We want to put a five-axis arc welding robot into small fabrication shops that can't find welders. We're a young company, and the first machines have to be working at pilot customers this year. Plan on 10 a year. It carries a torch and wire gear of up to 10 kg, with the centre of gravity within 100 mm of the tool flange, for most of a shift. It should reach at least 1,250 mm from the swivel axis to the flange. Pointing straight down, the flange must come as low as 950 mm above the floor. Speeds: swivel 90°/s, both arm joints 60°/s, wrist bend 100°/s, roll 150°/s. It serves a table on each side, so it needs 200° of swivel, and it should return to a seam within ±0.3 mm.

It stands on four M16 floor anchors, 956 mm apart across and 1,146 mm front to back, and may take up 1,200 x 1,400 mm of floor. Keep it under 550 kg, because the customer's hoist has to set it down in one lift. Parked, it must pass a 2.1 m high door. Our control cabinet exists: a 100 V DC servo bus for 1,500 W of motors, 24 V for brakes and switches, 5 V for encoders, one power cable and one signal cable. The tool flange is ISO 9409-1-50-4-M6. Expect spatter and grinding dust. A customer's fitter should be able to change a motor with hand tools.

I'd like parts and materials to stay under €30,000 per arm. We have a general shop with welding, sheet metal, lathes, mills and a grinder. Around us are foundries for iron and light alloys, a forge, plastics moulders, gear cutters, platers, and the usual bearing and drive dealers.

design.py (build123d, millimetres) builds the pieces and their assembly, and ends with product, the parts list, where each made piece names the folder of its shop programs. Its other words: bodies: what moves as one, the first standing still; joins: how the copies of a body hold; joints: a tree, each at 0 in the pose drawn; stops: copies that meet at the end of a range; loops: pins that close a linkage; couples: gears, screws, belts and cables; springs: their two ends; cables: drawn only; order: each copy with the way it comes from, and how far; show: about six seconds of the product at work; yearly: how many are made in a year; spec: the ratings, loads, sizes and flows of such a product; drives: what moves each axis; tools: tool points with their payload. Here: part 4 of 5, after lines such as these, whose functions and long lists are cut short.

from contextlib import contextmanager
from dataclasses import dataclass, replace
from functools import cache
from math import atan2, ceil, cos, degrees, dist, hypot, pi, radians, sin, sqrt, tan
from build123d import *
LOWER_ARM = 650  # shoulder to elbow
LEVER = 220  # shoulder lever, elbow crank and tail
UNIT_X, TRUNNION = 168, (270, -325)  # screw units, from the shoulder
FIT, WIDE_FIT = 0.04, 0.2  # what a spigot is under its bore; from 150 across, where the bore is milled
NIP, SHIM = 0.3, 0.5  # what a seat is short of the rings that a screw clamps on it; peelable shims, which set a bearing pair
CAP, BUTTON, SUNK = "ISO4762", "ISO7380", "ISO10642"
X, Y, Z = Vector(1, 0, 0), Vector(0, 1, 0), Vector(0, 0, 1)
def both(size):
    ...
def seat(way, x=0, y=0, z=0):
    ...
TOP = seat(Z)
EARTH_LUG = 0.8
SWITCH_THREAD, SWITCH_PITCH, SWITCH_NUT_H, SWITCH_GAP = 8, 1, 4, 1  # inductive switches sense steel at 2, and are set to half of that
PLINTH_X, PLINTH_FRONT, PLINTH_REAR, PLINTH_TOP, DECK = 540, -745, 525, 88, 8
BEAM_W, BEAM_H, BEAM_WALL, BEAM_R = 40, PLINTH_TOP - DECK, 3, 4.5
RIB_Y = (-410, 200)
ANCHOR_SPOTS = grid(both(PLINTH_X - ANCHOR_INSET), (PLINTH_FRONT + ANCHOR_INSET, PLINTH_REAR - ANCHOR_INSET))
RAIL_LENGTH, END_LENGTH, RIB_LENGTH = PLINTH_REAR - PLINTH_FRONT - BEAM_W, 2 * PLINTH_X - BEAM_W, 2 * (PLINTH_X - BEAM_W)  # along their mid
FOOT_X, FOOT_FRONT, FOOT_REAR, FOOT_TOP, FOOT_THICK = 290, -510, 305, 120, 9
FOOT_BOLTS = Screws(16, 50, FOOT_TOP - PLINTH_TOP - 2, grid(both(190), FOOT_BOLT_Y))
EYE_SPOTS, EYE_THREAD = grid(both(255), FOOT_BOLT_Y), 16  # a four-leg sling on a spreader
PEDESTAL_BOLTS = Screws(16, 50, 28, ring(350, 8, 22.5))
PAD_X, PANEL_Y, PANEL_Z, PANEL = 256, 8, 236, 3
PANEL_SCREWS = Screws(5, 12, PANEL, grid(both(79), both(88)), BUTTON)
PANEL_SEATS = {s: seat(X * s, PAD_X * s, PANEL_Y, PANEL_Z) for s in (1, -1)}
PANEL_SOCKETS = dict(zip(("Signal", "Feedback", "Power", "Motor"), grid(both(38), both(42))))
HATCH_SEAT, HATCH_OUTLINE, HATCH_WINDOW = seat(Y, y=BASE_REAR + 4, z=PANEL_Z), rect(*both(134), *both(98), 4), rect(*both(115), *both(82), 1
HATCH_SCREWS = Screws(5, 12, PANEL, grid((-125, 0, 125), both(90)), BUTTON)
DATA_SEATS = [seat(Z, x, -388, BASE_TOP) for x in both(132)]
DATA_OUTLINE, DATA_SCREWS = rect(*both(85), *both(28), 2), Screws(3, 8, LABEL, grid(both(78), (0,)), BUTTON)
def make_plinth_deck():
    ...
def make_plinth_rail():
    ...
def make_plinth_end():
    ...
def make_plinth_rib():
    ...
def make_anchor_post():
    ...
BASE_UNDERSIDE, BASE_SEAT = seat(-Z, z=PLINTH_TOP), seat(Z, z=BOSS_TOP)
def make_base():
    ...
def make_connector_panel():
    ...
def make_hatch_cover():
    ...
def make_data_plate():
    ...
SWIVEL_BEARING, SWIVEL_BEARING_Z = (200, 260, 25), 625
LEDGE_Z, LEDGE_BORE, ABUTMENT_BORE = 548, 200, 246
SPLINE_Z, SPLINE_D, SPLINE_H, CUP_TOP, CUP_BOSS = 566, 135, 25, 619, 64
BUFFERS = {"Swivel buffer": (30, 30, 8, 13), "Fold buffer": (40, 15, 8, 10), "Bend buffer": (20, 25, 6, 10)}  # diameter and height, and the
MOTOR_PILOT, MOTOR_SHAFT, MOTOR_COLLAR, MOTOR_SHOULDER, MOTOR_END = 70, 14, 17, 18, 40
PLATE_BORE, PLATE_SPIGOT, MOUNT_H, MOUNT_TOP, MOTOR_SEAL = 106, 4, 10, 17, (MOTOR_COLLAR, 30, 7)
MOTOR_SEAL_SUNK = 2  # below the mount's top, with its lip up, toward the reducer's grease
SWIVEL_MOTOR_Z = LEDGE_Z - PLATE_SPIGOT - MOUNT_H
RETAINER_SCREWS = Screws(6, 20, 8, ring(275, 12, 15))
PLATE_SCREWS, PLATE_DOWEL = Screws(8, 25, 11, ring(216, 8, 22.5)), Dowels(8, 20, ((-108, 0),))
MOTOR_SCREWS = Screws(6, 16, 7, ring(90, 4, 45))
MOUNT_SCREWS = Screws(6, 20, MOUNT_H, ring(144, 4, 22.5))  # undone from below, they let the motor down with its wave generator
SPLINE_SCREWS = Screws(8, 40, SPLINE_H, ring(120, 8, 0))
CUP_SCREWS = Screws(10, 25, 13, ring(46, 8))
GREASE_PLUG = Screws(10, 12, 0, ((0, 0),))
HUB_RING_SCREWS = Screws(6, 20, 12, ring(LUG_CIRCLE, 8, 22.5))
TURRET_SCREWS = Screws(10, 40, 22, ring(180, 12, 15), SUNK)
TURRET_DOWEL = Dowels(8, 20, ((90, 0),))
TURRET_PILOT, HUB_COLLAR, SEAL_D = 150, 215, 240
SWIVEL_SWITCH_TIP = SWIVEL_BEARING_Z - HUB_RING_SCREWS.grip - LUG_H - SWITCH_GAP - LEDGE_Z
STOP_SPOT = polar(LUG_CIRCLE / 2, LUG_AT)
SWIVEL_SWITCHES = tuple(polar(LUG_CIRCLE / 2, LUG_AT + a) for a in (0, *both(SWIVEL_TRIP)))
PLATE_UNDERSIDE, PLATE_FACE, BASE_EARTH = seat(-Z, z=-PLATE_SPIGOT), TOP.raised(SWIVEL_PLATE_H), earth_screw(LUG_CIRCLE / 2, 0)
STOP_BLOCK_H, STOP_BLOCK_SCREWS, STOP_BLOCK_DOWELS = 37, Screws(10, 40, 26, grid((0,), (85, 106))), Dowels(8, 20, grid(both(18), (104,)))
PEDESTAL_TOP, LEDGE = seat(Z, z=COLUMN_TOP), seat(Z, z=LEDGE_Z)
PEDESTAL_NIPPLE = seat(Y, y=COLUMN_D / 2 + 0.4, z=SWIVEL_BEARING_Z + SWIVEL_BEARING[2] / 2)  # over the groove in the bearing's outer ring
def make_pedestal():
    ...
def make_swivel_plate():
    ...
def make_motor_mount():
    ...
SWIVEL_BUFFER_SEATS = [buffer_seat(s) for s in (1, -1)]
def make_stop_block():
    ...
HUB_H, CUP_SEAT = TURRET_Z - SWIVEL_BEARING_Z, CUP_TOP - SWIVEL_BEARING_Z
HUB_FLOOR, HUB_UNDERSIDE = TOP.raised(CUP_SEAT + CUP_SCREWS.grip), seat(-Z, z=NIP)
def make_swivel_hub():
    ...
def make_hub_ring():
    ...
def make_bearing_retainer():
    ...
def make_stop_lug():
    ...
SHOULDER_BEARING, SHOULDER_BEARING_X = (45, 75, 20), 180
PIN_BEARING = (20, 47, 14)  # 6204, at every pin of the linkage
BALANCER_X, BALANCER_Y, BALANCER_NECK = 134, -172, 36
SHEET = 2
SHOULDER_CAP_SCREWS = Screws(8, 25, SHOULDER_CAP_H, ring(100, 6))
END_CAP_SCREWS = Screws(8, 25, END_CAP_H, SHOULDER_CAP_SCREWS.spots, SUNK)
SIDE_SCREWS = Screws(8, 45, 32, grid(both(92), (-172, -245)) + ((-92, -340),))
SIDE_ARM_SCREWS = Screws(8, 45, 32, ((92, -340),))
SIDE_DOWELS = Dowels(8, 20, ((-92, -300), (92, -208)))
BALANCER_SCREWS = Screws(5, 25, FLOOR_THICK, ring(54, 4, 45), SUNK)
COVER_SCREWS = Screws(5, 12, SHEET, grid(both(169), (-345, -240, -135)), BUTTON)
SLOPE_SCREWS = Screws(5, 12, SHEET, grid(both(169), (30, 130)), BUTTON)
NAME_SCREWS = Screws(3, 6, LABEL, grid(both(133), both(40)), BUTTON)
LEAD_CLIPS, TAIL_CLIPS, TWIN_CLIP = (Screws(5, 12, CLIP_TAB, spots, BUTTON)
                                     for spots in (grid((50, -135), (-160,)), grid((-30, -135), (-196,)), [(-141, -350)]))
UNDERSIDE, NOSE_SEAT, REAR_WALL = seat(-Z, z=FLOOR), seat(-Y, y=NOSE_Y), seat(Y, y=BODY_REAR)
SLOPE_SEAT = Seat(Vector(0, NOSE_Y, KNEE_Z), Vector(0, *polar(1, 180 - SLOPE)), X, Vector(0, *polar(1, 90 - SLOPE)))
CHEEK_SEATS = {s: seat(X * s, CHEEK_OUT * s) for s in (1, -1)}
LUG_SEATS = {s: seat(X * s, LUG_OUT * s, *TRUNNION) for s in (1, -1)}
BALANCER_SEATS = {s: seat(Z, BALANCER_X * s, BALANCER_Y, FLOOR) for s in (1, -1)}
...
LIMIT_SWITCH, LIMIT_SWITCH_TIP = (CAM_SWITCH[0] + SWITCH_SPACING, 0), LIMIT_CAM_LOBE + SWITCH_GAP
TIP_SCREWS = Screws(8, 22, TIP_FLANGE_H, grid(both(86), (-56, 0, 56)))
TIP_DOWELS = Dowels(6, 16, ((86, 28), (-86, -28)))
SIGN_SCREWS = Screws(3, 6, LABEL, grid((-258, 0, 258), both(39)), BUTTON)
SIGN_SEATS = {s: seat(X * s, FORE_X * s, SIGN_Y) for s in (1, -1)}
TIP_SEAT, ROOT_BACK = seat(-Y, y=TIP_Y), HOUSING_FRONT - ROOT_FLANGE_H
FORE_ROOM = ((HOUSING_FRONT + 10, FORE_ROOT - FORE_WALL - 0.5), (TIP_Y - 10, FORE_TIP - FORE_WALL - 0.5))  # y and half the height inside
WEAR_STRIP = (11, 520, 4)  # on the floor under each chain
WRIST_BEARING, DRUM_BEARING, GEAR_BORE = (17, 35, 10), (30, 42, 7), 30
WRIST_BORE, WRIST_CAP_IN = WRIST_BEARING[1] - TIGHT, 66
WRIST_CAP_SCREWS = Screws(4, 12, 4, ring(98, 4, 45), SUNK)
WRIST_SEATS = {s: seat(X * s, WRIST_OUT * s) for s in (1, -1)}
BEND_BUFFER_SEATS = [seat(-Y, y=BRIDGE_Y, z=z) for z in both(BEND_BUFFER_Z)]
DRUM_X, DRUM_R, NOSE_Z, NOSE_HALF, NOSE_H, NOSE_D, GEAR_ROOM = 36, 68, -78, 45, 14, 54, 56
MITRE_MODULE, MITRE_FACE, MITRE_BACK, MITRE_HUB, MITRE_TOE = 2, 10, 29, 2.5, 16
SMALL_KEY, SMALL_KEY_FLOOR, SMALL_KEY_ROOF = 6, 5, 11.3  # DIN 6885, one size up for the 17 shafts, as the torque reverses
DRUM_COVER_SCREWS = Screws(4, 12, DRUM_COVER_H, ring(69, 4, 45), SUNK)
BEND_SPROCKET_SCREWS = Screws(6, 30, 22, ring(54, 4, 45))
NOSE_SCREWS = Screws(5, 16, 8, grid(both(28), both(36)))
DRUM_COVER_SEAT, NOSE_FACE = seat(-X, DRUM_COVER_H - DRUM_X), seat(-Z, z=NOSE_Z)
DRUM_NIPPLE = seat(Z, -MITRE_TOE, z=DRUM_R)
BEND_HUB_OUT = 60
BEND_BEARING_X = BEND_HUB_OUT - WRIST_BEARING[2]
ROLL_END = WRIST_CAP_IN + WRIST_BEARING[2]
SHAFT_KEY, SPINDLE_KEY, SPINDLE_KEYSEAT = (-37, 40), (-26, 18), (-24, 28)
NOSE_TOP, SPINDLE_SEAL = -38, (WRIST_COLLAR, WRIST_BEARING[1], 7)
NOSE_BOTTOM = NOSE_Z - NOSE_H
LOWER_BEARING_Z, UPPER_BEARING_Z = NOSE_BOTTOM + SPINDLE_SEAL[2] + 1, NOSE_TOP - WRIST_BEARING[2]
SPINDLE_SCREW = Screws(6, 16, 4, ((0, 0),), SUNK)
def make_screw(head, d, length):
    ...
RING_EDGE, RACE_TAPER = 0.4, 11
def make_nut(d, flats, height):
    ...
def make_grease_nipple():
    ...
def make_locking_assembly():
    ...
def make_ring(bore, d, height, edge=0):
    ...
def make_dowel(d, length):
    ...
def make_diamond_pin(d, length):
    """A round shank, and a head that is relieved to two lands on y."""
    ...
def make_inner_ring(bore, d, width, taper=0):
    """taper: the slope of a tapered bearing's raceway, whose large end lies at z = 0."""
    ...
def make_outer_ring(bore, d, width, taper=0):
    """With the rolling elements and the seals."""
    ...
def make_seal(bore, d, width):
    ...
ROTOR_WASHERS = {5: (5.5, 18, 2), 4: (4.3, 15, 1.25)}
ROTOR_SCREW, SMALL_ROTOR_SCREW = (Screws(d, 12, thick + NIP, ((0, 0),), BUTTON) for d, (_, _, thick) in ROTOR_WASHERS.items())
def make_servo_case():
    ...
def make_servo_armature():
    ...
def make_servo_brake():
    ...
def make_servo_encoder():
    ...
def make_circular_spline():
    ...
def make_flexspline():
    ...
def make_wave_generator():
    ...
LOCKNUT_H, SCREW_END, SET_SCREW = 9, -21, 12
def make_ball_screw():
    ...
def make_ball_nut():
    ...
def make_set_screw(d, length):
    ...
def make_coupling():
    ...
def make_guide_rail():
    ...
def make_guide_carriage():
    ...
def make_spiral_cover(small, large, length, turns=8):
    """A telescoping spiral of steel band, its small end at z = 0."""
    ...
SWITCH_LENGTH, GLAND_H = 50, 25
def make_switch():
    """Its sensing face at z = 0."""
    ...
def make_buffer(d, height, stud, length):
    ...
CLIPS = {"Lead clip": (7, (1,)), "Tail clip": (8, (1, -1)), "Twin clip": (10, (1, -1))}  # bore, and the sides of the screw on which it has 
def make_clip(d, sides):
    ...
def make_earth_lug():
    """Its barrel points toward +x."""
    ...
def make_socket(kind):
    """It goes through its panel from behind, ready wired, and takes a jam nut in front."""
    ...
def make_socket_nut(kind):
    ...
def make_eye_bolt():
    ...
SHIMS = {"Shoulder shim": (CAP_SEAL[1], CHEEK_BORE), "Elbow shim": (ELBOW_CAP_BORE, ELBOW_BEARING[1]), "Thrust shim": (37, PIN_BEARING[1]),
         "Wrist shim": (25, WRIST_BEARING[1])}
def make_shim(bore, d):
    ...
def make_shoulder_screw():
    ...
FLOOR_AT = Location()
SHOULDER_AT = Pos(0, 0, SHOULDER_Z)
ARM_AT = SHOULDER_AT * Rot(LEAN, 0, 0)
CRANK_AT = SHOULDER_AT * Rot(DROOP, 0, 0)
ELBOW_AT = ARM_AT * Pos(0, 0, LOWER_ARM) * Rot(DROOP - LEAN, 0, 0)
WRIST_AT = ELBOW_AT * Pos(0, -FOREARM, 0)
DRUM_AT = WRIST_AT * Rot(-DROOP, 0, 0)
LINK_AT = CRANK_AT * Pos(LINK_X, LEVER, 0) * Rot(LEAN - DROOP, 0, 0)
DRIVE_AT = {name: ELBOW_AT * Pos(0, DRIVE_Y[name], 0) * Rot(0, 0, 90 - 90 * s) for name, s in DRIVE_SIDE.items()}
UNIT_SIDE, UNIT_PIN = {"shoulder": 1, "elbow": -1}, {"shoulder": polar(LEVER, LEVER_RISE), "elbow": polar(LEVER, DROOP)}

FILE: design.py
UNIT_AT = {name: SHOULDER_AT * Pos(UNIT_X * UNIT_SIDE[name], *TRUNNION) * Rot(degrees(atan2(TRUNNION[0] - y, z - TRUNNION[1])), 0, 0)
           for name, (y, z) in UNIT_PIN.items()}
YOKE_Z = {name: dist(pin, TRUNNION) for name, pin in UNIT_PIN.items()}
SIDES = {1: "left", -1: "right"}

AT, BODIES, JOINS, BENCHES, COPY, SCREWS = {}, {"base": []}, [], [[]], {}, {}


def point(frame, *xyz):
    return (frame * Pos(*xyz)).position


def turn(frame, way):
    return point(frame, way) - frame.position


def along_x(frame, x, y=0, z=0, s=1):
    return frame * seat(X * s, x * s, y, z).place()


def stand(name, body, *places):
    """Names the next copies of a piece."""
    first = len(AT.setdefault(name, []))
    AT[name] += places
    copies = [f"{name}-{first + k + 1}" for k in range(len(places))]
    BODIES.setdefault(body, []).extend(copies)
    return copies


def step(copies, way, travel):
    BENCHES[-1].append({"put": copies, "from": way, "travel": travel} if BENCHES[-1] else {"put": copies})
    return copies


def fit(name, body, place, travel=60, way=Z):
    """One copy, which comes from "way" in its own frame."""
    return step(stand(name, body, place), turn(place, way), travel)[0]


def fit_all(name, body, places, travel=60, way=Z):
    return step(stand(name, body, *places), turn(places[0], way), travel)


def join(a, b, how="press"):
    JOINS.append([a, b, how])


def screw(screws, body, frame, face, travel=0, painted=False):
    kind, size = {CAP: "cap", BUTTON: "button", SUNK: "countersunk"}.get(screws.head, "pan"), f"M{screws.d}x{screws.length}"
    name = ("painted " * painted + kind).capitalize() + f" screw {size}"
    SCREWS[name] = f"{screws.head} {size}", painted
    return fit_all(name, body, [frame * place for place in screws.places(face)], travel or screws.length + 10)


def dowel(dowels, body, frame, face, into, way=Z):
    """The pins are pressed into the piece behind the face."""
    places = [frame * place for place in dowels.places(face)]
    kinds = ["Dowel"] * (len(places) - 1) + ["Diamond pin"]
    pins = [stand(f"{kind} {dowels.d}x{dowels.length}", body, place)[0] for kind, place in zip(kinds, places)]
    for pin in step(pins, turn(places[0], way), dowels.length + 5):
        join(pin, into)


def bearing(size, inner_body, outer_body, place, travel=60, way=Z):
    rings = stand(f"{size} inner ring", inner_body, place) + stand(f"{size} outer ring", outer_body, place)
    return step(rings, turn(place, way), travel)


@contextmanager
def bench(name, way=Z, travel=100, path=None):
    """What is built aside, and then put in as one."""
    BENCHES.append([])
    yield
    steps = BENCHES.pop()
    BENCHES[-1].append({"group": name, "steps": steps})
    BENCHES[-1].append({"put": [f"@{name}"], "path": path} if path else {"put": [f"@{name}"], "from": way, "travel": travel})


def servo(name, body, rotor, place):
    parts = [stand(f"Servo {part}", rotor if part == "armature" else body, place)[0] for part in ("case", "armature", "brake", "encoder")]
    COPY[f"{name} motor"] = step(parts, turn(place, -Z), 60)[:2]


def switch(body, place, nut_at, way=Z):
    fit("Proximity switch", body, place, SWITCH_LENGTH + 25, way)
    fit("Switch nut", body, place * Pos(0, 0, nut_at), 30, way)


def under_screws(name, screws, body, frame, face, angle=0):
    """Clips or lugs, each under its own screw."""
    fit_all(name, body, [frame * face.place(spot) * Rot(0, 0, angle) for spot in screws.spots], 20)
    screw(screws, body, frame, face)


def socket(kind, end, body, place, wall):
    fit(f"{kind} {end}", body, place, 35, -Z)
    fit(f"{kind} socket nut", body, place * Pos(0, 0, wall), 25)


def nipple(body, frame, face):
    fit("Grease nipple", body, frame * face.place(), 12)


def on_rotor(screws, body, face):
    """The end screw and washer that hold a wave generator."""
    fit(f"Large washer M{screws.d}", body, face * Pos(0, 0, NIP), 30)
    screw(screws, body, face, TOP, 35)


# both panels lie the same way round; the lower sockets are the cabinet's inlets on the left, and lead on to the junction box on the right
PANEL_AT = {1: PANEL_SEATS[1], -1: PANEL_SEATS[-1].raised(PANEL).flipped()}
INLETS = ("Signal", "Power")

def build_base():
    middle = (PLINTH_FRONT + PLINTH_REAR) / 2
    rails = fit_all("Plinth rail", "base", [Pos(s * END_LENGTH / 2, middle, BEAM_H / 2) * Rot(0, 0, -90 * s) for s in SIDES])
    ends = fit_all("Plinth end", "base", [Pos(0, middle + s * RAIL_LENGTH / 2, BEAM_H / 2) * Rot(0, 0, 90 - 90 * s) for s in SIDES], 100)
    ribs = ends + fit_all("Plinth rib", "base", [Pos(0, y, BEAM_H / 2) for y in RIB_Y], 100)
    with bench("deck", Z, 100):
        deck = fit("Plinth deck", "base", Pos(0, 0, BEAM_H))
        nuts = fit_all("Weld nut M16", "base", [Pos(x, y, BEAM_H - 13) for x, y in FOOT_BOLTS.spots], 20, -Z)
        posts = fit_all("Anchor post", "base", [Pos(x, y, 0) for x, y in ANCHOR_SPOTS], 20, -Z)
    JOINS.extend([[rib, rail, "weld"] for rib in ribs for rail in rails] + [[piece, deck, "weld"] for piece in rails + ribs + nuts + posts])
    fit("Base", "base", FLOOR_AT)
    screw(FOOT_BOLTS, "base", FLOOR_AT, seat(Z, z=PLINTH_TOP))
    fit_all("Eye bolt", "base", [Pos(x, y, FOOT_TOP) for x, y in EYE_SPOTS], 40)
    for face in DATA_SEATS:
        fit("Data plate", "base", face.place(), 20)
        screw(DATA_SCREWS, "base", FLOOR_AT, face)
    fit("Pedestal", "base", FLOOR_AT)
    screw(PEDESTAL_BOLTS, "base", FLOOR_AT, BASE_SEAT)
    nipple("base", FLOOR_AT, PEDESTAL_NIPPLE)

    plate, spline, motor = (Pos(0, 0, z) for z in (LEDGE_Z, SPLINE_Z, SWIVEL_MOTOR_Z))
    with bench("swivel drive", Z, 440):
        plate_copy = fit("Swivel plate", "base", plate)
        under_screws("Earth lug", BASE_EARTH, "base", plate, PLATE_UNDERSIDE, 90)
        for spot in SWIVEL_SWITCHES:
            switch("base", plate * Pos(*spot, SWIVEL_SWITCH_TIP), PLATE_UNDERSIDE.origin.Z - SWITCH_NUT_H - SWIVEL_SWITCH_TIP, -Z)
        cup = step(stand("Circular spline", "base", spline) + stand("Flexspline", "turret", spline), Z, 40)[1]
        screw(SPLINE_SCREWS, "base", spline, TOP)
        with bench("swivel motor", -Z, 80):
            mount = fit("Motor mount", "base", motor)
            join(fit("Motor seal", "base", motor * Pos(0, 0, MOUNT_TOP - MOTOR_SEAL_SUNK) * Rot(180, 0, 0), 20, -Z), mount)
            servo("swivel", "base", "swivel rotor", motor)
            screw(MOTOR_SCREWS, "base", motor, TOP)
            COPY["swivel reducer"] = [fit("Wave generator", "swivel rotor", spline, 40), cup]
            on_rotor(ROTOR_SCREW, "swivel rotor", motor * Pos(0, 0, MOTOR_END))
        screw(MOUNT_SCREWS, "base", plate, PLATE_UNDERSIDE)
    dowel(PLATE_DOWEL, "base", plate, TOP.flipped(), plate_copy, -Z)
    screw(PLATE_SCREWS, "base", plate, TOP)
    dowel(STOP_BLOCK_DOWELS, "base", plate, PLATE_FACE, plate_copy)
    with bench("stop block", Z, 120):
        fit("Stop block", "base", plate * PLATE_FACE.place())
        for face in SWIVEL_BUFFER_SEATS:
            fit("Swivel buffer", "base", plate * PLATE_FACE.place() * face.place(), 20)
    screw(STOP_BLOCK_SCREWS, "base", plate, PLATE_FACE)
    hub = Pos(0, 0, SWIVEL_BEARING_Z)
    with bench("swivel hub", Z, 90):
        COPY["hub"] = fit("Swivel hub", "turret", hub)
        bearing("RB20025", "turret", "base", hub, 50, -Z)
        fit("Hub ring", "turret", hub, 30, -Z)
        screw(HUB_RING_SCREWS, "turret", hub, seat(-Z))
        fit("Stop lug", "turret", hub * Pos(*STOP_SPOT, -HUB_RING_SCREWS.grip), 40, -Z)
    screw(CUP_SCREWS, "turret", hub, TOP.raised(CUP_SEAT))
    screw(GREASE_PLUG, "turret", hub, HUB_FLOOR)
    with bench("retainer", Z, 50):
        retainer = fit("Bearing retainer", "base", PEDESTAL_TOP.place())
        join(fit("Swivel seal", "base", PEDESTAL_TOP.place(above=2), 20), retainer)
    screw(RETAINER_SCREWS, "base", FLOOR_AT, PEDESTAL_TOP)
    dowel(TURRET_DOWEL, "turret", hub, TOP.raised(HUB_H), COPY["hub"])
    for s, face in PANEL_SEATS.items():
        with bench(f"{SIDES[s]} panel", face.way, 40):
            fit("Connector panel", "base", PANEL_AT[s].place())
            for kind, spot in PANEL_SOCKETS.items():
                socket(kind, "inlet" if s > 0 and kind in INLETS else "outlet", "base", face.place(spot), PANEL)
        screw(PANEL_SCREWS, "base", FLOOR_AT, face)
    fit("Hatch cover", "base", HATCH_SEAT.place(), 20)
    screw(HATCH_SCREWS, "base", FLOOR_AT, HATCH_SEAT)


def build_balancers():
    for s, face in BALANCER_SEATS.items():
        at, rod = SHOULDER_AT * face.place(), f"{SIDES[s]} balancer rod"
        with bench(f"{SIDES[s]} balancer", -Z, 130):
            head = fit("Balancer head", "turret", at)
            join(fit("Guide bush", "turret", at * Pos(0, 0, NECK_TOP - GUIDE_BUSH[2])), head)
            COPY[rod] = fit("Balancer rod", rod, at, 250)
            fit("Balancer spring", "turret", at * Pos(0, 0, PISTON_Z), 170, -Z)
            fit("Balancer piston", rod, at * Pos(0, 0, PISTON_Z), 30, -Z)
            screw(PISTON_SCREW, rod, at, seat(-Z, z=ROD_FOOT))
            case = fit("Balancer case", "turret", at, 200, -Z)
            join(fit("Balancer plug", "turret", at * Pos(0, 0, -CASE_LENGTH), 20, -Z), case)
        screw(BALANCER_SCREWS, "turret", SHOULDER_AT, face)


def build_turret():
    with bench("turret", Z, 240):
        turret = COPY["turret"] = fit("Turret", "turret", SHOULDER_AT)
        build_balancers()
        for face in CHEEK_NIPPLES.values():
            nipple("turret", SHOULDER_AT, face)
        under_screws("Lead clip", LEAD_CLIPS, "turret", SHOULDER_AT, REAR_WALL)
        under_screws("Tail clip", TAIL_CLIPS, "turret", SHOULDER_AT, REAR_WALL)
        under_screws("Twin clip", TWIN_CLIP, "turret", SHOULDER_AT, REAR_WALL, 90)
    screw(TURRET_SCREWS, "turret", SHOULDER_AT, UNDERSIDE.flipped())
    reach = Vector(0, *CLEVIS).normalized() * -1
    with bench("lower arm", Z, 520):
        COPY["arm"] = fit("Lower arm", "lower arm", ARM_AT)
        lock = fit("Locking assembly", "lower arm", along_x(ARM_AT, ROOT_X - LOCK_RECESS), 45)
        for face in FOLD_BUFFER_SEATS:
            fit("Fold buffer", "lower arm", ARM_AT * face.place(), 20)
        for s in SIDES:
            body = f"{SIDES[s]} balancer link"
            at = SHOULDER_AT * Location(Plane((BALANCER_X * s - BALANCER_LINK_H / 2, *CLEVIS), x_dir=reach.cross(X), z_dir=X))
            fit("Washer M10", "lower arm", along_x(ARM_AT, LUG_X, *LUG_SPOT, s), 20)
            with bench(body, X * s, 30):
                link = fit("Balancer link", body, at)
                for bush in fit_all("Link bush", body, [at * Pos(0, y, (BALANCER_LINK_H - LINK_BUSH[2]) / 2) for y in (0, BALANCER_LINK)], 20):
                    join(bush, link)
            fit("Shoulder screw", "lower arm", along_x(ARM_AT, LUG_X + LUG_WASHER[2], *LUG_SPOT, s), 40)
    for s in SIDES:
        pin = fit("Dowel 12x32", f"{SIDES[s]} balancer rod", along_x(SHOULDER_AT, BALANCER_X - CLEVIS_D / 2, *CLEVIS, s), 40, -Z)
        join(pin, COPY[f"{SIDES[s]} balancer rod"])
        fit("Set screw M4x8", f"{SIDES[s]} balancer rod", SHOULDER_AT * BALANCER_SEATS[s].place() * CLEVIS_TOP.place(CLEVIS_LOCK), 15)
    shaft = along_x(ARM_AT, 0)
    fit("Crank spacer", "lower arm", shaft * Pos(0, 0, CRANK_SHOULDER), 200, X)
    with bench("crank", path=[[-8, 0, 0], [0, 250, 0]]):
        crank = fit("Crank", "crank", CRANK_AT)
        for k in (0, 1):
            join(bearing("6009", "lower arm", "crank", along_x(CRANK_AT, k * CRANK_BEARING[2] - CRANK_SHOULDER, s=-1))[1], crank)
        join(bearing("6204", "elbow yoke", "crank", along_x(CRANK_AT, CRANK_PIN_X, LEVER), 30)[1], crank)
    COPY["shaft"] = fit("Shoulder shaft", "lower arm", shaft, 480)
    JOINS.extend([lock, piece, "clamp"] for piece in (COPY["arm"], COPY["shaft"]))
    fit("Crank sleeve", "lower arm", shaft * Pos(0, 0, -SHOULDER_BEARING_X), 90, -Z)
    for s, face in CHEEK_SEATS.items():
        join(fit("Cheek seal", "turret", along_x(SHOULDER_AT, SHOULDER_BEARING_X - 10 - CHEEK_SEAL[2], s=s), 150), turret)
        bearing("32009", "lower arm", "turret", along_x(SHOULDER_AT, SHOULDER_BEARING_X, s=s), 120)
        fit("Shoulder shim", "turret", along_x(SHOULDER_AT, BEARING_OUT, s=s), 100)
    fit("Nut spacer", "lower arm", along_x(ARM_AT, BEARING_OUT, s=-1), 30)
    fit("Shaft locknut", "lower arm", along_x(ARM_AT, BEARING_OUT + NUT_SPACER_H, s=-1), 30)
    fit("Lever sleeve", "lower arm", along_x(ARM_AT, BEARING_OUT), 100)
    with bench("shoulder cap", X, 100):
        cap = fit("Shoulder cap", "turret", SHOULDER_AT * CHEEK_SEATS[1].place())
        join(fit("Cap seal", "turret", SHOULDER_AT * CHEEK_SEATS[1].place(above=-1), 20), cap)
    screw(SHOULDER_CAP_SCREWS, "turret", SHOULDER_AT, CHEEK_SEATS[1])
    fit("End cap", "turret", SHOULDER_AT * CHEEK_SEATS[-1].place(), 30)
    screw(END_CAP_SCREWS, "turret", SHOULDER_AT, CHEEK_SEATS[-1])


def build_unit(name):
    at, s, z = UNIT_AT[name], UNIT_SIDE[name], YOKE_Z[name]
    frame, yoke, rotor, nut = f"{name} unit", f"{name} yoke", f"{name} screw", UNIT_AT[name] * Pos(0, 0, YOKE_Z[name])
    set_screws = seat(-Y, y=-MOTOR_SHAFT / 2 - SET_SCREW)
    join(bearing("6204", frame, "turret", SHOULDER_AT * LUG_SEATS[s].place(above=-LUG_SEAT_DEPTH), 50)[1], COPY["turret"])
    with bench(frame, X * s, 160):
        block = fit("Bearing block", frame, at)
        for t in SIDES:
            join(fit("Trunnion", frame, along_x(at, UNIT_W, s=t), 30), block)
        with bench(rotor, turn(at, Z), 150):
            COPY[rotor] = step(stand("Ball screw", rotor, at) + stand("Ball nut", yoke, nut * Pos(0, 0, YOKE_H)), Z, 0)
            struck = [fit("Yoke", yoke, nut, z + 120, -Z)]
            fit("Yoke pin", yoke, along_x(nut, YOKE_X), 30)
            nipple(yoke, nut, YOKE_NIPPLE)
            step(stand("Guide rail", frame, at) + stand("Guide carriage", yoke, *(nut * Pos(0, 0, middle) for middle in CARRIAGE_Z)), turn(at, Y), 30)
            screw(YOKE_SCREWS, yoke, nut, SADDLE_SEAT)
            screw(SADDLE_SCREWS, yoke, nut, SADDLE_SEAT, 20)
            struck.append(fit("Collar", yoke, nut * Pos(0, 0, YOKE_H), HEAD_TOP - z))
            screw(NUT_SCREWS, yoke, nut, TOP.raised(YOKE_H))
            fit(f"Lower {name} cover", frame, at * Pos(0, 0, COVER_FROM), z, -Z)
            with bench(f"{name} bearing plate", turn(at, -Z), 240):
                plate = fit("Bearing plate", frame, at * Pos(0, 0, BLOCK_TOP))
                join(fit("Screw seal", frame, at * Pos(0, 0, BLOCK_TOP + 0.5), 20), plate)
                stop = fit("Lower stop", frame, at, 20)
                rings = [fit("Buffer ring", frame, at * Pos(0, 0, LOW_STOP + YOKE_UNDER - BUFFER_RING[2]), 20)]
                JOINS.extend([[stop, plate, "press"], [rings[0], stop, "glue"]])
            fit("Thrust shim", frame, at * Pos(0, 0, BLOCK_TOP - SHIM), 140, -Z)
            for k in (1, 0):
                bearing("7204", rotor, frame, at * Pos(0, 0, THRUST_Z + k * PIN_BEARING[2]), 140, -Z)
            fit("Screw locknut", rotor, at * Pos(0, 0, THRUST_Z - LOCKNUT_H), 110, -Z)
            fit("Coupling", rotor, at, 30, -Z)
            fit("Set screw M6x12", rotor, at * set_screws.place(COUPLING_SCREWS[1]), 20)
        screw(BEARING_PLATE_SCREWS, frame, at, TOP.raised(BLOCK_TOP))
        with bench(f"{name} motor", turn(at, -Z), 60):
            fit("Motor flange", frame, at * Pos(0, 0, MOTOR_Z))
            servo(name, frame, rotor, at * Pos(0, 0, MOTOR_Z))
            screw(MOTOR_SCREWS, frame, at, TOP.raised(MOTOR_Z))
        fit("Set screw M6x12", rotor, at * set_screws.place(COUPLING_SCREWS[0]), 70)
        screw(MOTOR_FLANGE_SCREWS, frame, at, seat(-Z, z=BLOCK_BOTTOM))
        fit(f"Upper {name} cover", frame, nut * Pos(0, 0, YOKE_OVER), HEAD_TOP - z)
        with bench(f"{name} head", turn(at, Z), 170):
            head = fit("Head block", frame, at)
            stop = fit(f"{name.title()} stop", frame, at, 20, -Z)
            screw(STOP_SCREWS, frame, at, seat(-Z, z=HEAD_BOTTOM))
            rings.append(fit("Buffer ring", frame, at * Pos(0, 0, HIGH_STOP[name] + YOKE_OVER), 20, -Z))
            join(rings[1], stop, "glue")
        COPY[f"{name} stops"] = list(zip(struck, rings))
        join(bearing("6204", rotor, frame, at * Pos(0, 0, HEAD_BEARING_Z), 40)[0], COPY[rotor][0])
        fit("Trunnion cap", frame, at * Pos(0, 0, HEAD_TOP), 30)
        screw(TRUNNION_CAP_SCREWS, frame, at, TOP.raised(HEAD_TOP))
        dowel(SPINE_DOWELS, frame, at, SPINE_SEAT, block)
        dowel(HEAD_DOWELS, frame, at, SPINE_SEAT, head)
        with bench(f"{name} spine", turn(at, Y), 70):
            fit("Spine", frame, at)
            for spot in UNIT_SWITCHES[name]:
                switch(frame, at * SPINE_SEAT.flipped().place(spot, SPINE_FRONT - UNIT_SWITCH_TIP), UNIT_SWITCH_TIP - SPINE_FRONT)
            under_screws("Lead clip", SPINE_CLIP, frame, at, SPINE_BACK, -90)
        screw(SPINE_SCREWS, frame, at, SPINE_SEAT, painted=True)
        screw(HEAD_SCREWS, frame, at, SPINE_SEAT, painted=True)
        screw(RAIL_SCREWS, frame, at, RAIL_SEAT, painted=True)
    dowel(SIDE_DOWELS, "turret", SHOULDER_AT, CHEEK_SEATS[s], COPY["turret"])
    fit(f"{SIDES[s].title()} housing", "turret", SHOULDER_AT, 70, X * s)
    screw(SIDE_SCREWS, "turret", SHOULDER_AT, CHEEK_SEATS[s], painted=True)
    screw(SIDE_ARM_SCREWS, "turret", SHOULDER_AT, CHEEK_SEATS[s], painted=True)
    bearing("6204", frame, "turret", along_x(SHOULDER_AT, UNIT_X + UNIT_W + TRUNNION_COLLAR, *TRUNNION, s), 40)
    end = seat(X * s, ARM_OUT * s, *TRUNNION)
    fit("Thrust shim", "turret", SHOULDER_AT * end.place(above=-CAP_REACH), 25)
    fit("Trunnion cap", "turret", SHOULDER_AT * end.place(), 30)
    screw(TRUNNION_CAP_SCREWS, "turret", SHOULDER_AT, end)
    pin = along_x(nut, YOKE_X)
    fit("Pin sleeve", yoke, pin * Pos(0, 0, PIN_COLLAR + PIN_BEARING[2] * (s < 0)), 55)
    if s > 0:
        with bench("lever", X, 80):
            lever = fit("Lever", "lower arm", ARM_AT)
            for k in (0, 1):
                bearing("6204", yoke, "lower arm", along_x(ARM_AT, LEVER_BEARING_X + k * PIN_BEARING[2], *LEVER_PIN), 50)
        lock = fit("Locking assembly", "lower arm", along_x(ARM_AT, LEVER_OUT - LOCK_RECESS), 60)
        JOINS.extend([lock, piece, "clamp"] for piece in (lever, COPY["shaft"]))
        fit("Lever nut", "lower arm", along_x(ARM_AT, LEVER_OUT), 30)
        fit("Set screw M6x12", "lower arm", along_x(ARM_AT, LEVER_OUT) * Pos(*LEVER_NUT_LOCK, SET_SCREW), 20)
    else:
        build_link()
    fit("Pin washer", yoke, pin * Pos(0, 0, PIN_END), 20)
    screw(PIN_SCREW, yoke, pin, TOP.raised(PIN_END))
    if s > 0:
        fit("Lever cap", "lower arm", ARM_AT * LEVER_FACE.place(), 30)
        screw(LEVER_CAP_SCREWS, "lower arm", ARM_AT, LEVER_FACE)


def build_link():
    with bench("link", path=[[30, 0, 0], [0, 400, 0]]):
        fit("Link rod", "link", LINK_AT * Pos(0, 0, LOWER_ARM / 2))
        for name, end, body in (("Lower", LINK_AT, "elbow yoke"), ("Upper", LINK_AT * Pos(0, 0, LOWER_ARM) * Rot(0, 180, 0), "forearm")):
            fit(f"{name} rod nut", "link", end * Pos(0, 0, EYE_LENGTH), 45, -Z)
            eye = fit(f"{name} eye", "link", end, 40, -Z)
            join(bearing("6204", body, "link", along_x(end, -PIN_BEARING[2] / 2), 30)[1], eye)


def build_drive(name):
    at, s = DRIVE_AT[name], DRIVE_SIDE[name]
    axis, output, rotor = along_x(at, 0), f"{name} sprocket", f"{name} rotor"
    wheel = axis * Rot(0, 0, s * PHASE[name])
    jack, foot = at * Pos(0, 0, DRIVE_FLOOR) * JACK_SEATS[name].place(), FOOT_SCREWS[name]
    with bench(f"{name} drive", path=[turn(at, Vector(2.5, 2 + 2 * s, 15)), turn(at, Y * (50 if s < 0 else 2)), turn(at, Z * 200)]):
        plate = fit("Drive plate", "forearm", at)
        dowel(DRIVE_PLATE_DOWELS, "forearm", at, PLATE_FOOT, plate)
        fit("Drive foot", "forearm", at * Pos(0, 0, DRIVE_FLOOR), 30, -Z)
        screw(DRIVE_PLATE_SCREWS, "forearm", at, PLATE_FOOT)
        with bench(f"{name} jack", turn(jack, Z), 40):
            fit("Jack screw", "forearm", jack * Pos(0, 0, JACK_GAP - JACK_HEAD))
            fit("Nut M6", "forearm", jack, 40, -Z)
        if s < 0:
            under_screws("Earth lug", FOOT_EARTH, "forearm", at, PLATE_FOOT.flipped(), 90)
        with bench(f"{name} motor", turn(at, -X), 50):
            COPY[f"{name} motor"] = step(stand("Wrist servo case", "forearm", axis) + stand("Wrist servo armature", rotor, axis), turn(at, -X), 50)
            generator = fit(f"{name.title()} reducer generator", rotor, axis, 30)
            on_rotor(SMALL_ROTOR_SCREW, rotor, axis * Pos(0, 0, SMALL_SHAFT_END))
        screw(SMALL_MOTOR_SCREWS, "forearm", at, seat(X))
        parts = stand(f"{name.title()} reducer output", output, wheel) + stand(f"{name.title()} reducer housing", "forearm", axis)
        COPY[f"{name} reducer"] = [generator, step(parts, turn(at, X), 90)[0]]
        screw(REDUCER_SCREWS, "forearm", at, seat(X, DRIVE_PLATE_H))
        COPY[output] = fit("Drive sprocket", output, wheel)
        fit("Drive cam", output, wheel * Pos(0, 0, CAM_X), 30)
        if s > 0:
            fit("Limit cam", output, wheel * Pos(0, 0, CAM_X + CAM_H), 30)
        screw(LIMIT_CAM_SCREWS if s > 0 else SPROCKET_SCREWS, output, wheel, TOP.raised(OUTPUT_X))
        with bench(f"{name} switches", turn(at, Z), 40):
            fit("Switch arm", "forearm", at * PLATE_TOP.place())
            if s > 0:
                tip = at * seat(-Z, *LIMIT_SWITCH, LIMIT_SWITCH_TIP).place()
                switch("forearm", tip, LIMIT_SWITCH_TIP - DRIVE_TOP)
            tip = at * seat(-Z, *CAM_SWITCH, CAM_SWITCH_TIP).place()
            switch("forearm", tip, CAM_SWITCH_TIP - DRIVE_TOP - ARM_H - SWITCH_NUT_H, -Z)
        screw(SWITCH_ARM_SCREWS, "forearm", at, PLATE_TOP)
    fit_all("Washer M8", "forearm", [at * Pos(x, y, DRIVE_FLOOR + FOOT_H) for x, y in foot.spots], 180)
    screw(foot, "forearm", at, TOP.raised(DRIVE_FLOOR), 200)


def build_forearm():
    with bench("elbow housing", Z, 260):
        housing = fit("Elbow housing", "forearm", ELBOW_AT)
        build_drive("roll")
        build_drive("bend")
        tip = along_x(ELBOW_AT, HOUSING_X + 1, *FOLD_SWITCH)
        fit("Proximity switch", "forearm", tip, SWITCH_LENGTH + 10)
        nut = stand("Switch nut", "forearm", tip * Pos(0, 0, -1 - HOUSING_WALL - SWITCH_NUT_H))
        BENCHES[-1].append({"put": nut, "path": [X * -SWITCH_LENGTH, turn(ELBOW_AT, Z * 90)]})
        with bench("tail panel", turn(ELBOW_AT, Y), 40):
            fit("Tail panel", "forearm", ELBOW_AT * PLUG_SEAT.place())
            for kind, spot in TAIL_SOCKETS.items():
                socket(kind, "inlet", "forearm", ELBOW_AT * PLUG_SEAT.place(spot), PANEL)
        screw(TAIL_PANEL_SCREWS, "forearm", ELBOW_AT, PLUG_SEAT)
    fit("Elbow shaft", "forearm", along_x(ELBOW_AT, 0), 290)
    screw(FOLD_SCREWS, "lower arm", ARM_AT, FOLD_SEAT, 40)
    for s, face in FORK_SEATS.items():
        fit("Elbow spacer", "forearm", along_x(ELBOW_AT, HOUSING_X, s=s), 40)
        join(fit("Elbow seal", "lower arm", along_x(ELBOW_AT, FORK_IN - 0.5, s=s), 40), COPY["arm"])
        bearing("32007", "forearm", "lower arm", along_x(ELBOW_AT, ELBOW_BEARING_X, s=s), 30)
        fit("Elbow washer", "forearm", along_x(ELBOW_AT, ELBOW_END, s=s), 20)
        screw(ELBOW_SCREW, "forearm", ELBOW_AT, seat(X * s, ELBOW_END * s))
        fit("Elbow shim", "lower arm", along_x(ELBOW_AT, ELBOW_END, s=s), 20)
        cap = fit("Elbow cap", "lower arm", ARM_AT * face.place(), 20)
        screw(ELBOW_CAP_SCREWS, "lower arm", ARM_AT, face)
        plug = ARM_AT * face.place(above=ELBOW_CAP_SCREWS.grip)
        join(fit("Elbow plug", "lower arm", plug, 20), cap)
        nipple("lower arm", plug, ELBOW_PLUG_FACE)
    tail = ELBOW_AT * TAIL_SEAT.place()
    fit("Tail pin", "forearm", tail, 50)
    screw(TAIL_SCREWS, "forearm", ELBOW_AT, TAIL_SEAT)
    for name, depth, clear in (("Pin washer", 0, 6), ("Nylon nut M8", PIN_SCREW.grip, 1)):
        copy = stand(name, "forearm", tail * Pos(0, 0, TAIL_END - depth) * Rot(180, 0, 0))
        BENCHES[-1].append({"put": copy, "path": [X * clear, turn(ELBOW_AT, Y * 50 - Z * 90)]})
    screw(TAIL_BOLT, "forearm", tail, TOP.raised(TAIL_END))
    dowel(ROOT_DOWELS, "forearm", ELBOW_AT, HOUSING_NOSE, housing)
    (root, deep), (tip, shallow) = FORE_ROOM
    floor = ELBOW_AT * Pos(0, root, -deep) * Rot(degrees(atan2(shallow - deep, root - tip)), 0, 0)
    with bench("forearm", turn(ELBOW_AT, -Y), 30):
        forearm = fit("Forearm", "forearm", ELBOW_AT)
        for strip in fit_all("Wear strip", "forearm", [floor * Pos(x, -20, 0) for x in both(CHAIN_X)], WEAR_STRIP[1] + 30, Y):
            join(strip, forearm, "glue")  # elastic bond: the wear strip's own foam tape, on the primed floor
    for s in SIDES:
        screw(replace(ROOT_SCREWS, spots=[spot for spot in ROOT_SCREWS.spots if spot[0] * s > 0]), "forearm", ELBOW_AT, HOUSING_NOSE, painted=True)
    dowel(TIP_DOWELS, "forearm", ELBOW_AT, TIP_SEAT, forearm)
    fit("Wrist fork", "forearm", WRIST_AT, 30, -Y)
    fit_all("Bend buffer", "forearm", [WRIST_AT * face.place() for face in BEND_BUFFER_SEATS], 20)
    screw(TIP_SCREWS, "forearm", ELBOW_AT, TIP_SEAT, painted=True)

def build_wrist():
    shaft = along_x(WRIST_AT, 0) * Rot(0, 0, PHASE["roll"])
    with bench("drum", turn(WRIST_AT, -Y), 160):
        fit("Wrist drum", "wrist", DRUM_AT)
        COPY["shaft gear"] = fit("Mitre gear", "roll shaft", shaft, 40, -Z)
        cover = fit("Drum cover", "wrist", DRUM_AT * DRUM_COVER_SEAT.place(), 20)
        screw(DRUM_COVER_SCREWS, "wrist", DRUM_AT, DRUM_COVER_SEAT)
        join(bearing("6806", "roll shaft", "wrist", along_x(DRUM_AT, MITRE_BACK, s=-1), 20)[1], cover)
        nipple("wrist", DRUM_AT, DRUM_NIPPLE)
    COPY["bend wheel"] = fit("Bend sprocket", "wrist", along_x(DRUM_AT, 0))
    screw(BEND_SPROCKET_SCREWS, "wrist", DRUM_AT, seat(X, DRUM_X))
    with bench("roll shaft", X, 170):
        fit("Roll shaft", "roll shaft", shaft)
        fit("Key 6x6x40", "roll shaft", shaft * Pos(SMALL_KEY_FLOOR, 0, SHAFT_KEY[0]), 10, X)
    join(bearing("6003", "roll shaft", "wrist", along_x(DRUM_AT, BEND_BEARING_X), 40)[1], COPY["bend wheel"])
    COPY["roll wheel"] = fit("Roll sprocket", "roll shaft", shaft * Rot(180, 0, 0), 50)
    for s in SIDES:
        fit("Shaft sleeve", "roll shaft", along_x(DRUM_AT, BEND_HUB_OUT, s=s), 30)
    for name, s in DRIVE_SIDE.items():
        BENCHES[-1].append({"put": stand(f"{name.title()} chain", "forearm", WRIST_AT * Pos(CHAIN_X * s, 0, 0)), "in_place": "threaded"})
    for s, face in WRIST_SEATS.items():
        journal = along_x(WRIST_AT, WRIST_CAP_IN, s=s)
        if s < 0:  # the plugged cap shuts the end screw in, so this bearing is clamped on the shaft first
            bearing("6003", "roll shaft", "forearm", journal, 20)
            fit("Spindle washer", "roll shaft", along_x(WRIST_AT, ROLL_END, s=s), 15)
            screw(SPINDLE_SCREW, "roll shaft", WRIST_AT, seat(-X, -ROLL_END))
        with bench(f"{SIDES[s]} wrist cap", face.way, 30):
            cap = fit("Wrist cap", "forearm", WRIST_AT * face.place())
            join(fit("Wrist plug", "forearm", WRIST_AT * face.place(above=WRIST_CAP_SCREWS.grip), 15), cap)
            fit("Wrist shim", "forearm", along_x(WRIST_AT, ROLL_END, s=s), 20, -Z)  # laid in with grease, which keeps it on the bore's floor
            if s > 0:
                bearing("6003", "roll shaft", "forearm", journal, 20, -Z)
        screw(WRIST_CAP_SCREWS, "forearm", WRIST_AT, face)
    with bench("nose", -Z, 90):
        nose = fit("Wrist nose", "wrist", DRUM_AT)
        join(bearing("6003", "flange", "wrist", DRUM_AT * Pos(0, 0, LOWER_BEARING_Z), 30, -Z)[1], nose)
        join(fit("Spindle seal", "wrist", DRUM_AT * Pos(0, 0, NOSE_BOTTOM), 20, -Z), nose)
        COPY["flange"] = fit("Tool spindle", "flange", DRUM_AT, 90, -Z)
        fit("Spindle sleeve", "flange", DRUM_AT * Pos(0, 0, LOWER_BEARING_Z + WRIST_BEARING[2]), 70)
        join(bearing("6003", "flange", "wrist", DRUM_AT * Pos(0, 0, UPPER_BEARING_Z), 40)[1], nose)
        fit("Gear sleeve", "flange", DRUM_AT * Pos(0, 0, NOSE_TOP), 30)
        fit("Key 6x6x18", "flange", DRUM_AT * Pos(SMALL_KEY_FLOOR, 0, SPINDLE_KEY[0]), 30, X)
        COPY["spindle gear"] = fit("Mitre gear", "flange", DRUM_AT, 20)
        fit("Spindle washer", "flange", DRUM_AT * Pos(0, 0, -MITRE_TOE), 10)
        screw(SPINDLE_SCREW, "flange", DRUM_AT, TOP.raised(-MITRE_TOE))
    screw(NOSE_SCREWS, "wrist", DRUM_AT, NOSE_FACE, painted=True)


BOX_AT = SHOULDER_AT * BOX_SEAT.place()
BOARD_PLACE, BOX_PLUG_WAY = BOX_AT * Pos(*BOARD_AT, BOARD_LIFT), X - Z


def aimed(place, way):
    """Turned about its own z, until its x points as nearly as it can that way."""
    up = turn(place, Z)
    return Location(Plane(place.position, x_dir=way - up * way.dot(up), z_dir=up))


BOX_PLUGS = {kind: aimed(BOX_AT * BOX_REAR.place(spot, -BOX_SHEET), BOX_PLUG_WAY) for kind, spot in BOX_SOCKETS.items()}
TAIL_PLUGS = {kind: aimed(ELBOW_AT * PLUG_SEAT.place(spot), -Z) for kind, spot in TAIL_SOCKETS.items()}


def close_up():
    with bench("junction box", -X, 40):
        box = fit("Junction box", "turret", BOX_AT)
        for standoff in fit_all("Standoff M3x20", "turret", [BOX_AT * Pos(u, v, 0) for u, v in STANDOFF_SPOTS], 30, -Z):
            join(standoff, box)
        for kind, spot in BOX_SOCKETS.items():
            socket(kind, "inlet", "turret", BOX_AT * BOX_REAR.place(spot, -BOX_SHEET), BOX_SHEET)
        for spot in BOX_GLANDS:
            fit("Cable gland", "turret", BOX_AT * BOX_REAR.place(spot), 20)
            fit("Gland nut", "turret", BOX_AT * BOX_REAR.place(spot, -BOX_SHEET - 5), 15, -Z)
        fit_all("Box pillar", "turret", [BOX_AT * Pos(u, v, BOX_SHEET) for u, v in PILLAR_SPOTS], 140)
        screw(PILLAR_SCREWS, "turret", BOX_AT, seat(-Z, z=BOX_SHEET))
        screw(BOX_EARTH, "turret", BOX_AT, seat(-Z, z=BOX_SHEET))
        lug = BOX_AT * Pos(*BOX_EARTH.spots[0], BOX_SHEET) * Rot(0, 0, 180)
        for k in (0, 1):
            fit("Earth lug", "turret", lug * Pos(0, 0, k * EARTH_LUG) * Rot(0, 0, -90 * k), 20)
        fit("Nut M5", "turret", lug * Pos(0, 0, 2 * EARTH_LUG), 20)
    screw(BOX_SCREWS, "turret", BOX_AT, TOP)
    fit("Junction board", "turret", BOARD_PLACE, 120)
    screw(BOARD_SCREWS, "turret", BOARD_PLACE, TOP)
    fit("Box lid", "turret", BOX_AT * Pos(0, 0, BOX_DEEP), 20)
    screw(PILLAR_SCREWS, "turret", BOX_AT, TOP.raised(BOX_DEEP), painted=True)
    with bench("front cover", -Y, 140):
        cover = fit("Front cover", "turret", SHOULDER_AT)
        for nut in fit_all("Clinch nut M3", "turret", [SHOULDER_AT * NAME_SEAT.raised(-SHEET).flipped().place(spot) for spot in NAME_SCREWS.spots], 10):
            join(nut, cover)
    screw(COVER_SCREWS, "turret", SHOULDER_AT, NOSE_SEAT, painted=True)
    screw(SLOPE_SCREWS, "turret", SHOULDER_AT, SLOPE_SEAT, painted=True)
    for name, body, frame, face, screws in (
        ("Name plate", "turret", SHOULDER_AT, NAME_SEAT, NAME_SCREWS),
        ("Arm cover", "lower arm", ARM_AT, ARM_COVER_SEAT, ARM_COVER_SCREWS),
        ("Housing lid", "forearm", ELBOW_AT, HOUSING_LID_SEAT, LID_SCREWS),
        *(("Forearm plate", "forearm", ELBOW_AT, face, SIGN_SCREWS) for face in SIGN_SEATS.values()),
    ):
        fit(name, body, frame * face.place(), 20)
        screw(screws, body, frame, face, painted="plate" not in name)
    for kind, place in TAIL_PLUGS.items():
        fit(f"{kind} angle plug", "forearm", place, 30)
    for kind, place in BOX_PLUGS.items():
        fit(f"{kind} angle plug", "turret", place, 30)
    for s, face in PANEL_SEATS.items():
        for kind, spot in PANEL_SOCKETS.items():
            fit(f"{kind} cap" if s > 0 and kind in INLETS else f"{kind} plug", "base", face.place(spot), 30)


build_base()
build_turret()
build_unit("elbow")
build_unit("shoulder")
build_forearm()
build_wrist()
close_up()


def copies(name, piece):
    return [place * piece for place in AT[name]]


if __name__ == "__main__":
    assembly = Compound(children=[
        *copies("Plinth rail", make_plinth_rail()),  # Plinth rail
        *copies("Plinth end", make_plinth_end()),  # Plinth end
        *copies("Plinth rib", make_plinth_rib()),  # Plinth rib
        AT["Plinth deck"][0] * make_plinth_deck(),  # Plinth deck-1
        *copies("Weld nut M16", make_nut(16, 24, 13)),  # Weld nut M16
        *copies("Anchor post", make_anchor_post()),  # Anchor post
        AT["Base"][0] * make_base(),  # Base-1
        *copies("Cap screw M16x50", make_screw(CAP, 16, 50)),  # Cap screw M16x50
        *copies("Eye bolt", make_eye_bolt()),  # Eye bolt
        *copies("Data plate", make_data_plate()),  # Data plate
        *copies("Button screw M3x8", make_screw(BUTTON, 3, 8)),  # Button screw M3x8
        AT["Pedestal"][0] * make_pedestal(),  # Pedestal-1
        *copies("Grease nipple", make_grease_nipple()),  # Grease nipple
        AT["Swivel plate"][0] * make_swivel_plate(),  # Swivel plate-1
        AT["Motor mount"][0] * make_motor_mount(),  # Motor mount-1
        AT["Motor seal"][0] * make_seal(*MOTOR_SEAL),  # Motor seal-1
        AT["Large washer M5"][0] * make_ring(*ROTOR_WASHERS[5]),  # Large washer M5-1
        *copies("Earth lug", make_earth_lug()),  # Earth lug
        *copies("Button screw M5x10", make_screw(BUTTON, 5, 10)),  # Button screw M5x10
        *copies("Servo case", make_servo_case()),  # Servo case
        *copies("Servo armature", make_servo_armature()),  # Servo armature
        *copies("Servo brake", make_servo_brake()),  # Servo brake
        *copies("Servo encoder", make_servo_encoder()),  # Servo encoder
        *copies("Cap screw M6x20", make_screw(CAP, 6, 20)),  # Cap screw M6x20
        AT["Circular spline"][0] * make_circular_spline(),  # Circular spline-1
        AT["Flexspline"][0] * make_flexspline(),  # Flexspline-1
        AT["Wave generator"][0] * make_wave_generator(),  # Wave generator-1
        *copies("Cap screw M8x40", make_screw(CAP, 8, 40)),  # Cap screw M8x40
        *copies("Proximity switch", make_switch()),  # Proximity switch
        *copies("Switch nut", make_nut(SWITCH_THREAD, 13, SWITCH_NUT_H)),  # Switch nut
        AT["Stop block"][0] * make_stop_block(),  # Stop block-1
        *copies("Swivel buffer", make_buffer(*BUFFERS["Swivel buffer"])),  # Swivel buffer
        *copies("Cap screw M10x40", make_screw(CAP, 10, 40)),  # Cap screw M10x40
        AT["Swivel hub"][0] * make_swivel_hub(),  # Swivel hub-1
        AT["RB20025 inner ring"][0] * make_inner_ring(*SWIVEL_BEARING),  # RB20025 inner ring-1
        AT["RB20025 outer ring"][0] * make_outer_ring(*SWIVEL_BEARING),  # RB20025 outer ring-1
        AT["Hub ring"][0] * make_hub_ring(),  # Hub ring-1
        AT["Stop lug"][0] * make_stop_lug(),  # Stop lug-1
        *copies("Cap screw M10x25", make_screw(CAP, 10, 25)),  # Cap screw M10x25
        AT["Cap screw M10x12"][0] * make_screw(CAP, 10, 12),  # Cap screw M10x12-1
        AT["Bearing retainer"][0] * make_bearing_retainer(),  # Bearing retainer-1
        AT["Swivel seal"][0] * make_seal(HUB_COLLAR, SEAL_D, 12),  # Swivel seal-1
        *copies("Dowel 8x20", make_dowel(8, 20)),  # Dowel 8x20
        *copies("Diamond pin 8x20", make_diamond_pin(8, 20)),  # Diamond pin 8x20
        *copies("Connector panel", make_connector_panel()),  # Connector panel
        *copies("Motor inlet", make_socket("Motor")),  # Motor inlet
        *copies("Motor outlet", make_socket("Motor")),  # Motor outlet
        *copies("Feedback inlet", make_socket("Feedback")),  # Feedback inlet
        *copies("Feedback outlet", make_socket("Feedback")),  # Feedback outlet
        *copies("Power inlet", make_socket("Power")),  # Power inlet
        *copies("Power outlet", make_socket("Power")),  # Power outlet
        *copies("Signal inlet", make_socket("Signal")),  # Signal inlet
        *copies("Signal outlet", make_socket("Signal")),  # Signal outlet
        *copies("Motor socket nut", make_socket_nut("Motor")),  # Motor socket nut
        *copies("Feedback socket nut", make_socket_nut("Feedback")),  # Feedback socket nut
        *copies("Power socket nut", make_socket_nut("Power")),  # Power socket nut
        *copies("Signal socket nut", make_socket_nut("Signal")),  # Signal socket nut
        AT["Hatch cover"][0] * make_hatch_cover(),  # Hatch cover-1
        *copies("Button screw M5x12", make_screw(BUTTON, 5, 12)),  # Button screw M5x12
        AT["Turret"][0] * make_turret(),  # Turret-1
        *copies("Balancer head", make_balancer_head()),  # Balancer head
        *copies("Guide bush", make_ring(*GUIDE_BUSH, 0.3)),  # Guide bush
        *copies("Balancer rod", make_balancer_rod()),  # Balancer rod
        *copies("Balancer spring", make_balancer_spring()),  # Balancer spring
        *copies("Balancer piston", make_balancer_piston()),  # Balancer piston
        *copies("Balancer case", make_balancer_case()),  # Balancer case
        *copies("Balancer plug", make_balancer_plug()),  # Balancer plug
        *copies("Countersunk screw M5x25", make_screw(SUNK, 5, 25)),  # Countersunk screw M5x25
        *copies("Lead clip", make_clip(*CLIPS["Lead clip"])),  # Lead clip
        *copies("Tail clip", make_clip(*CLIPS["Tail clip"])),  # Tail clip
        AT["Twin clip"][0] * make_clip(*CLIPS["Twin clip"]),  # Twin clip-1
        *copies("Countersunk screw M10x40", make_screw(SUNK, 10, 40)),  # Countersunk screw M10x40
        AT["Lower arm"][0] * make_lower_arm(),  # Lower arm-1
        *copies("Locking assembly", make_locking_assembly()),  # Locking assembly
        *copies("Fold buffer", make_buffer(*BUFFERS["Fold buffer"])),  # Fold buffer
        *copies("Washer M10", make_ring(*LUG_WASHER)),  # Washer M10
        *copies("Balancer link", make_balancer_link()),  # Balancer link
        *copies("Link bush", make_ring(LINK_BUSH[0] + FIT, *LINK_BUSH[1:], 0.3)),  # Link bush
        *copies("Shoulder screw", make_shoulder_screw()),  # Shoulder screw
        *copies("Dowel 12x32", make_dowel(12, 32)),  # Dowel 12x32
        *copies("Set screw M4x8", make_set_screw(4, 8)),  # Set screw M4x8
        AT["Crank spacer"][0] * make_crank_spacer(),  # Crank spacer-1
        AT["Crank"][0] * make_crank(),  # Crank-1
        *copies("6009 inner ring", make_inner_ring(*CRANK_BEARING)),  # 6009 inner ring
        *copies("6009 outer ring", make_outer_ring(*CRANK_BEARING)),  # 6009 outer ring
        *copies("6204 inner ring", make_inner_ring(*PIN_BEARING)),  # 6204 inner ring
        *copies("6204 outer ring", make_outer_ring(*PIN_BEARING)),  # 6204 outer ring
        AT["Shoulder shaft"][0] * make_shoulder_shaft(),  # Shoulder shaft-1
        AT["Crank sleeve"][0] * make_crank_sleeve(),  # Crank sleeve-1
        *copies("Cheek seal", make_seal(*CHEEK_SEAL)),  # Cheek seal
        *copies("32009 inner ring", make_inner_ring(*SHOULDER_BEARING, RACE_TAPER)),  # 32009 inner ring
        *copies("32009 outer ring", make_outer_ring(*SHOULDER_BEARING, RACE_TAPER)),  # 32009 outer ring
        *copies("Shoulder shim", make_shim(*SHIMS["Shoulder shim"])),  # Shoulder shim
        AT["Nut spacer"][0] * make_nut_spacer(),  # Nut spacer-1
        AT["Shaft locknut"][0] * make_ring(SHAFT_D, 65, SHAFT_NUT_H, 0.5),  # Shaft locknut-1
        AT["Lever sleeve"][0] * make_lever_sleeve(),  # Lever sleeve-1
        AT["Shoulder cap"][0] * make_shoulder_cap(),  # Shoulder cap-1
        AT["End cap"][0] * make_end_cap(),  # End cap-1
        *copies("Countersunk screw M8x25", make_screw(SUNK, 8, 25)),  # Countersunk screw M8x25
        AT["Cap seal"][0] * make_seal(*CAP_SEAL),  # Cap seal-1
        *copies("Cap screw M8x25", make_screw(CAP, 8, 25)),  # Cap screw M8x25
        *copies("Bearing block", make_bearing_block()),  # Bearing block
        *copies("Trunnion", make_trunnion()),  # Trunnion
        *copies("Ball screw", make_ball_screw()),  # Ball screw
        *copies("Ball nut", make_ball_nut()),  # Ball nut
        *copies("Yoke", make_yoke()),  # Yoke
        *copies("Yoke pin", make_yoke_pin()),  # Yoke pin
        *copies("Collar", make_collar()),  # Collar
        *copies("Lower stop", make_lower_stop()),  # Lower stop
        AT["Elbow stop"][0] * make_elbow_stop(),  # Elbow stop-1
        AT["Shoulder stop"][0] * make_shoulder_stop(),  # Shoulder stop-1
        *copies("Buffer ring", make_ring(*BUFFER_RING)),  # Buffer ring
        AT["Lower elbow cover"][0] * make_spiral_cover(*LOWER_COVER, YOKE_Z["elbow"] + YOKE_UNDER - COVER_FROM),  # Lower elbow cover-1
        *copies("Bearing plate", make_bearing_plate()),  # Bearing plate
        *copies("Screw seal", make_seal(*SCREW_SEAL)),  # Screw seal
        *copies("Thrust shim", make_shim(*SHIMS["Thrust shim"])),  # Thrust shim
        *copies("7204 inner ring", make_inner_ring(*PIN_BEARING)),  # 7204 inner ring
        *copies("7204 outer ring", make_outer_ring(*PIN_BEARING)),  # 7204 outer ring
        *copies("Screw locknut", make_ring(PIN_D, 32, LOCKNUT_H, 0.5)),  # Screw locknut
        *copies("Coupling", make_coupling()),  # Coupling
        *copies("Set screw M6x12", make_set_screw(6, SET_SCREW)),  # Set screw M6x12
        *copies("Motor flange", make_motor_flange()),  # Motor flange
        *copies("Cap screw M6x16", make_screw(CAP, 6, 16)),  # Cap screw M6x16
        *copies("Cap screw M6x25", make_screw(CAP, 6, 25)),  # Cap screw M6x25
        AT["Upper elbow cover"][0] * make_spiral_cover(*UPPER_COVER, COVER_TO - YOKE_Z["elbow"] - YOKE_OVER),  # Upper elbow cover-1
        *copies("Head block", make_head_block()),  # Head block
        *copies("Trunnion cap", make_trunnion_cap()),  # Trunnion cap
        *copies("Countersunk screw M5x16", make_screw(SUNK, 5, 16)),  # Countersunk screw M5x16
        *copies("Spine", make_spine()),  # Spine
        *copies("Guide rail", make_guide_rail()),  # Guide rail
        *copies("Guide carriage", make_guide_carriage()),  # Guide carriage
        *copies("Painted cap screw M6x12", make_screw(CAP, 6, 12)),  # Painted cap screw M6x12
        *copies("Painted cap screw M8x30", make_screw(CAP, 8, 30)),  # Painted cap screw M8x30
        *copies("Cap screw M6x100", make_screw(CAP, 6, 100)),  # Cap screw M6x100
        AT["Right housing"][0] * make_right_housing(),  # Right housing-1
        *copies("Painted cap screw M8x45", make_screw(CAP, 8, 45)),  # Painted cap screw M8x45
        *copies("Pin sleeve", make_pin_sleeve()),  # Pin sleeve
        AT["Link rod"][0] * make_link_rod(),  # Link rod-1
        AT["Lower rod nut"][0] * make_nut(ROD_THREAD, 24, ROD_NUT),  # Lower rod nut-1
        AT["Lower eye"][0] * make_lower_eye(),  # Lower eye-1
        AT["Upper rod nut"][0] * make_nut(ROD_THREAD, 24, ROD_NUT),  # Upper rod nut-1
        AT["Upper eye"][0] * make_upper_eye(),  # Upper eye-1
        *copies("Pin washer", make_pin_washer()),  # Pin washer
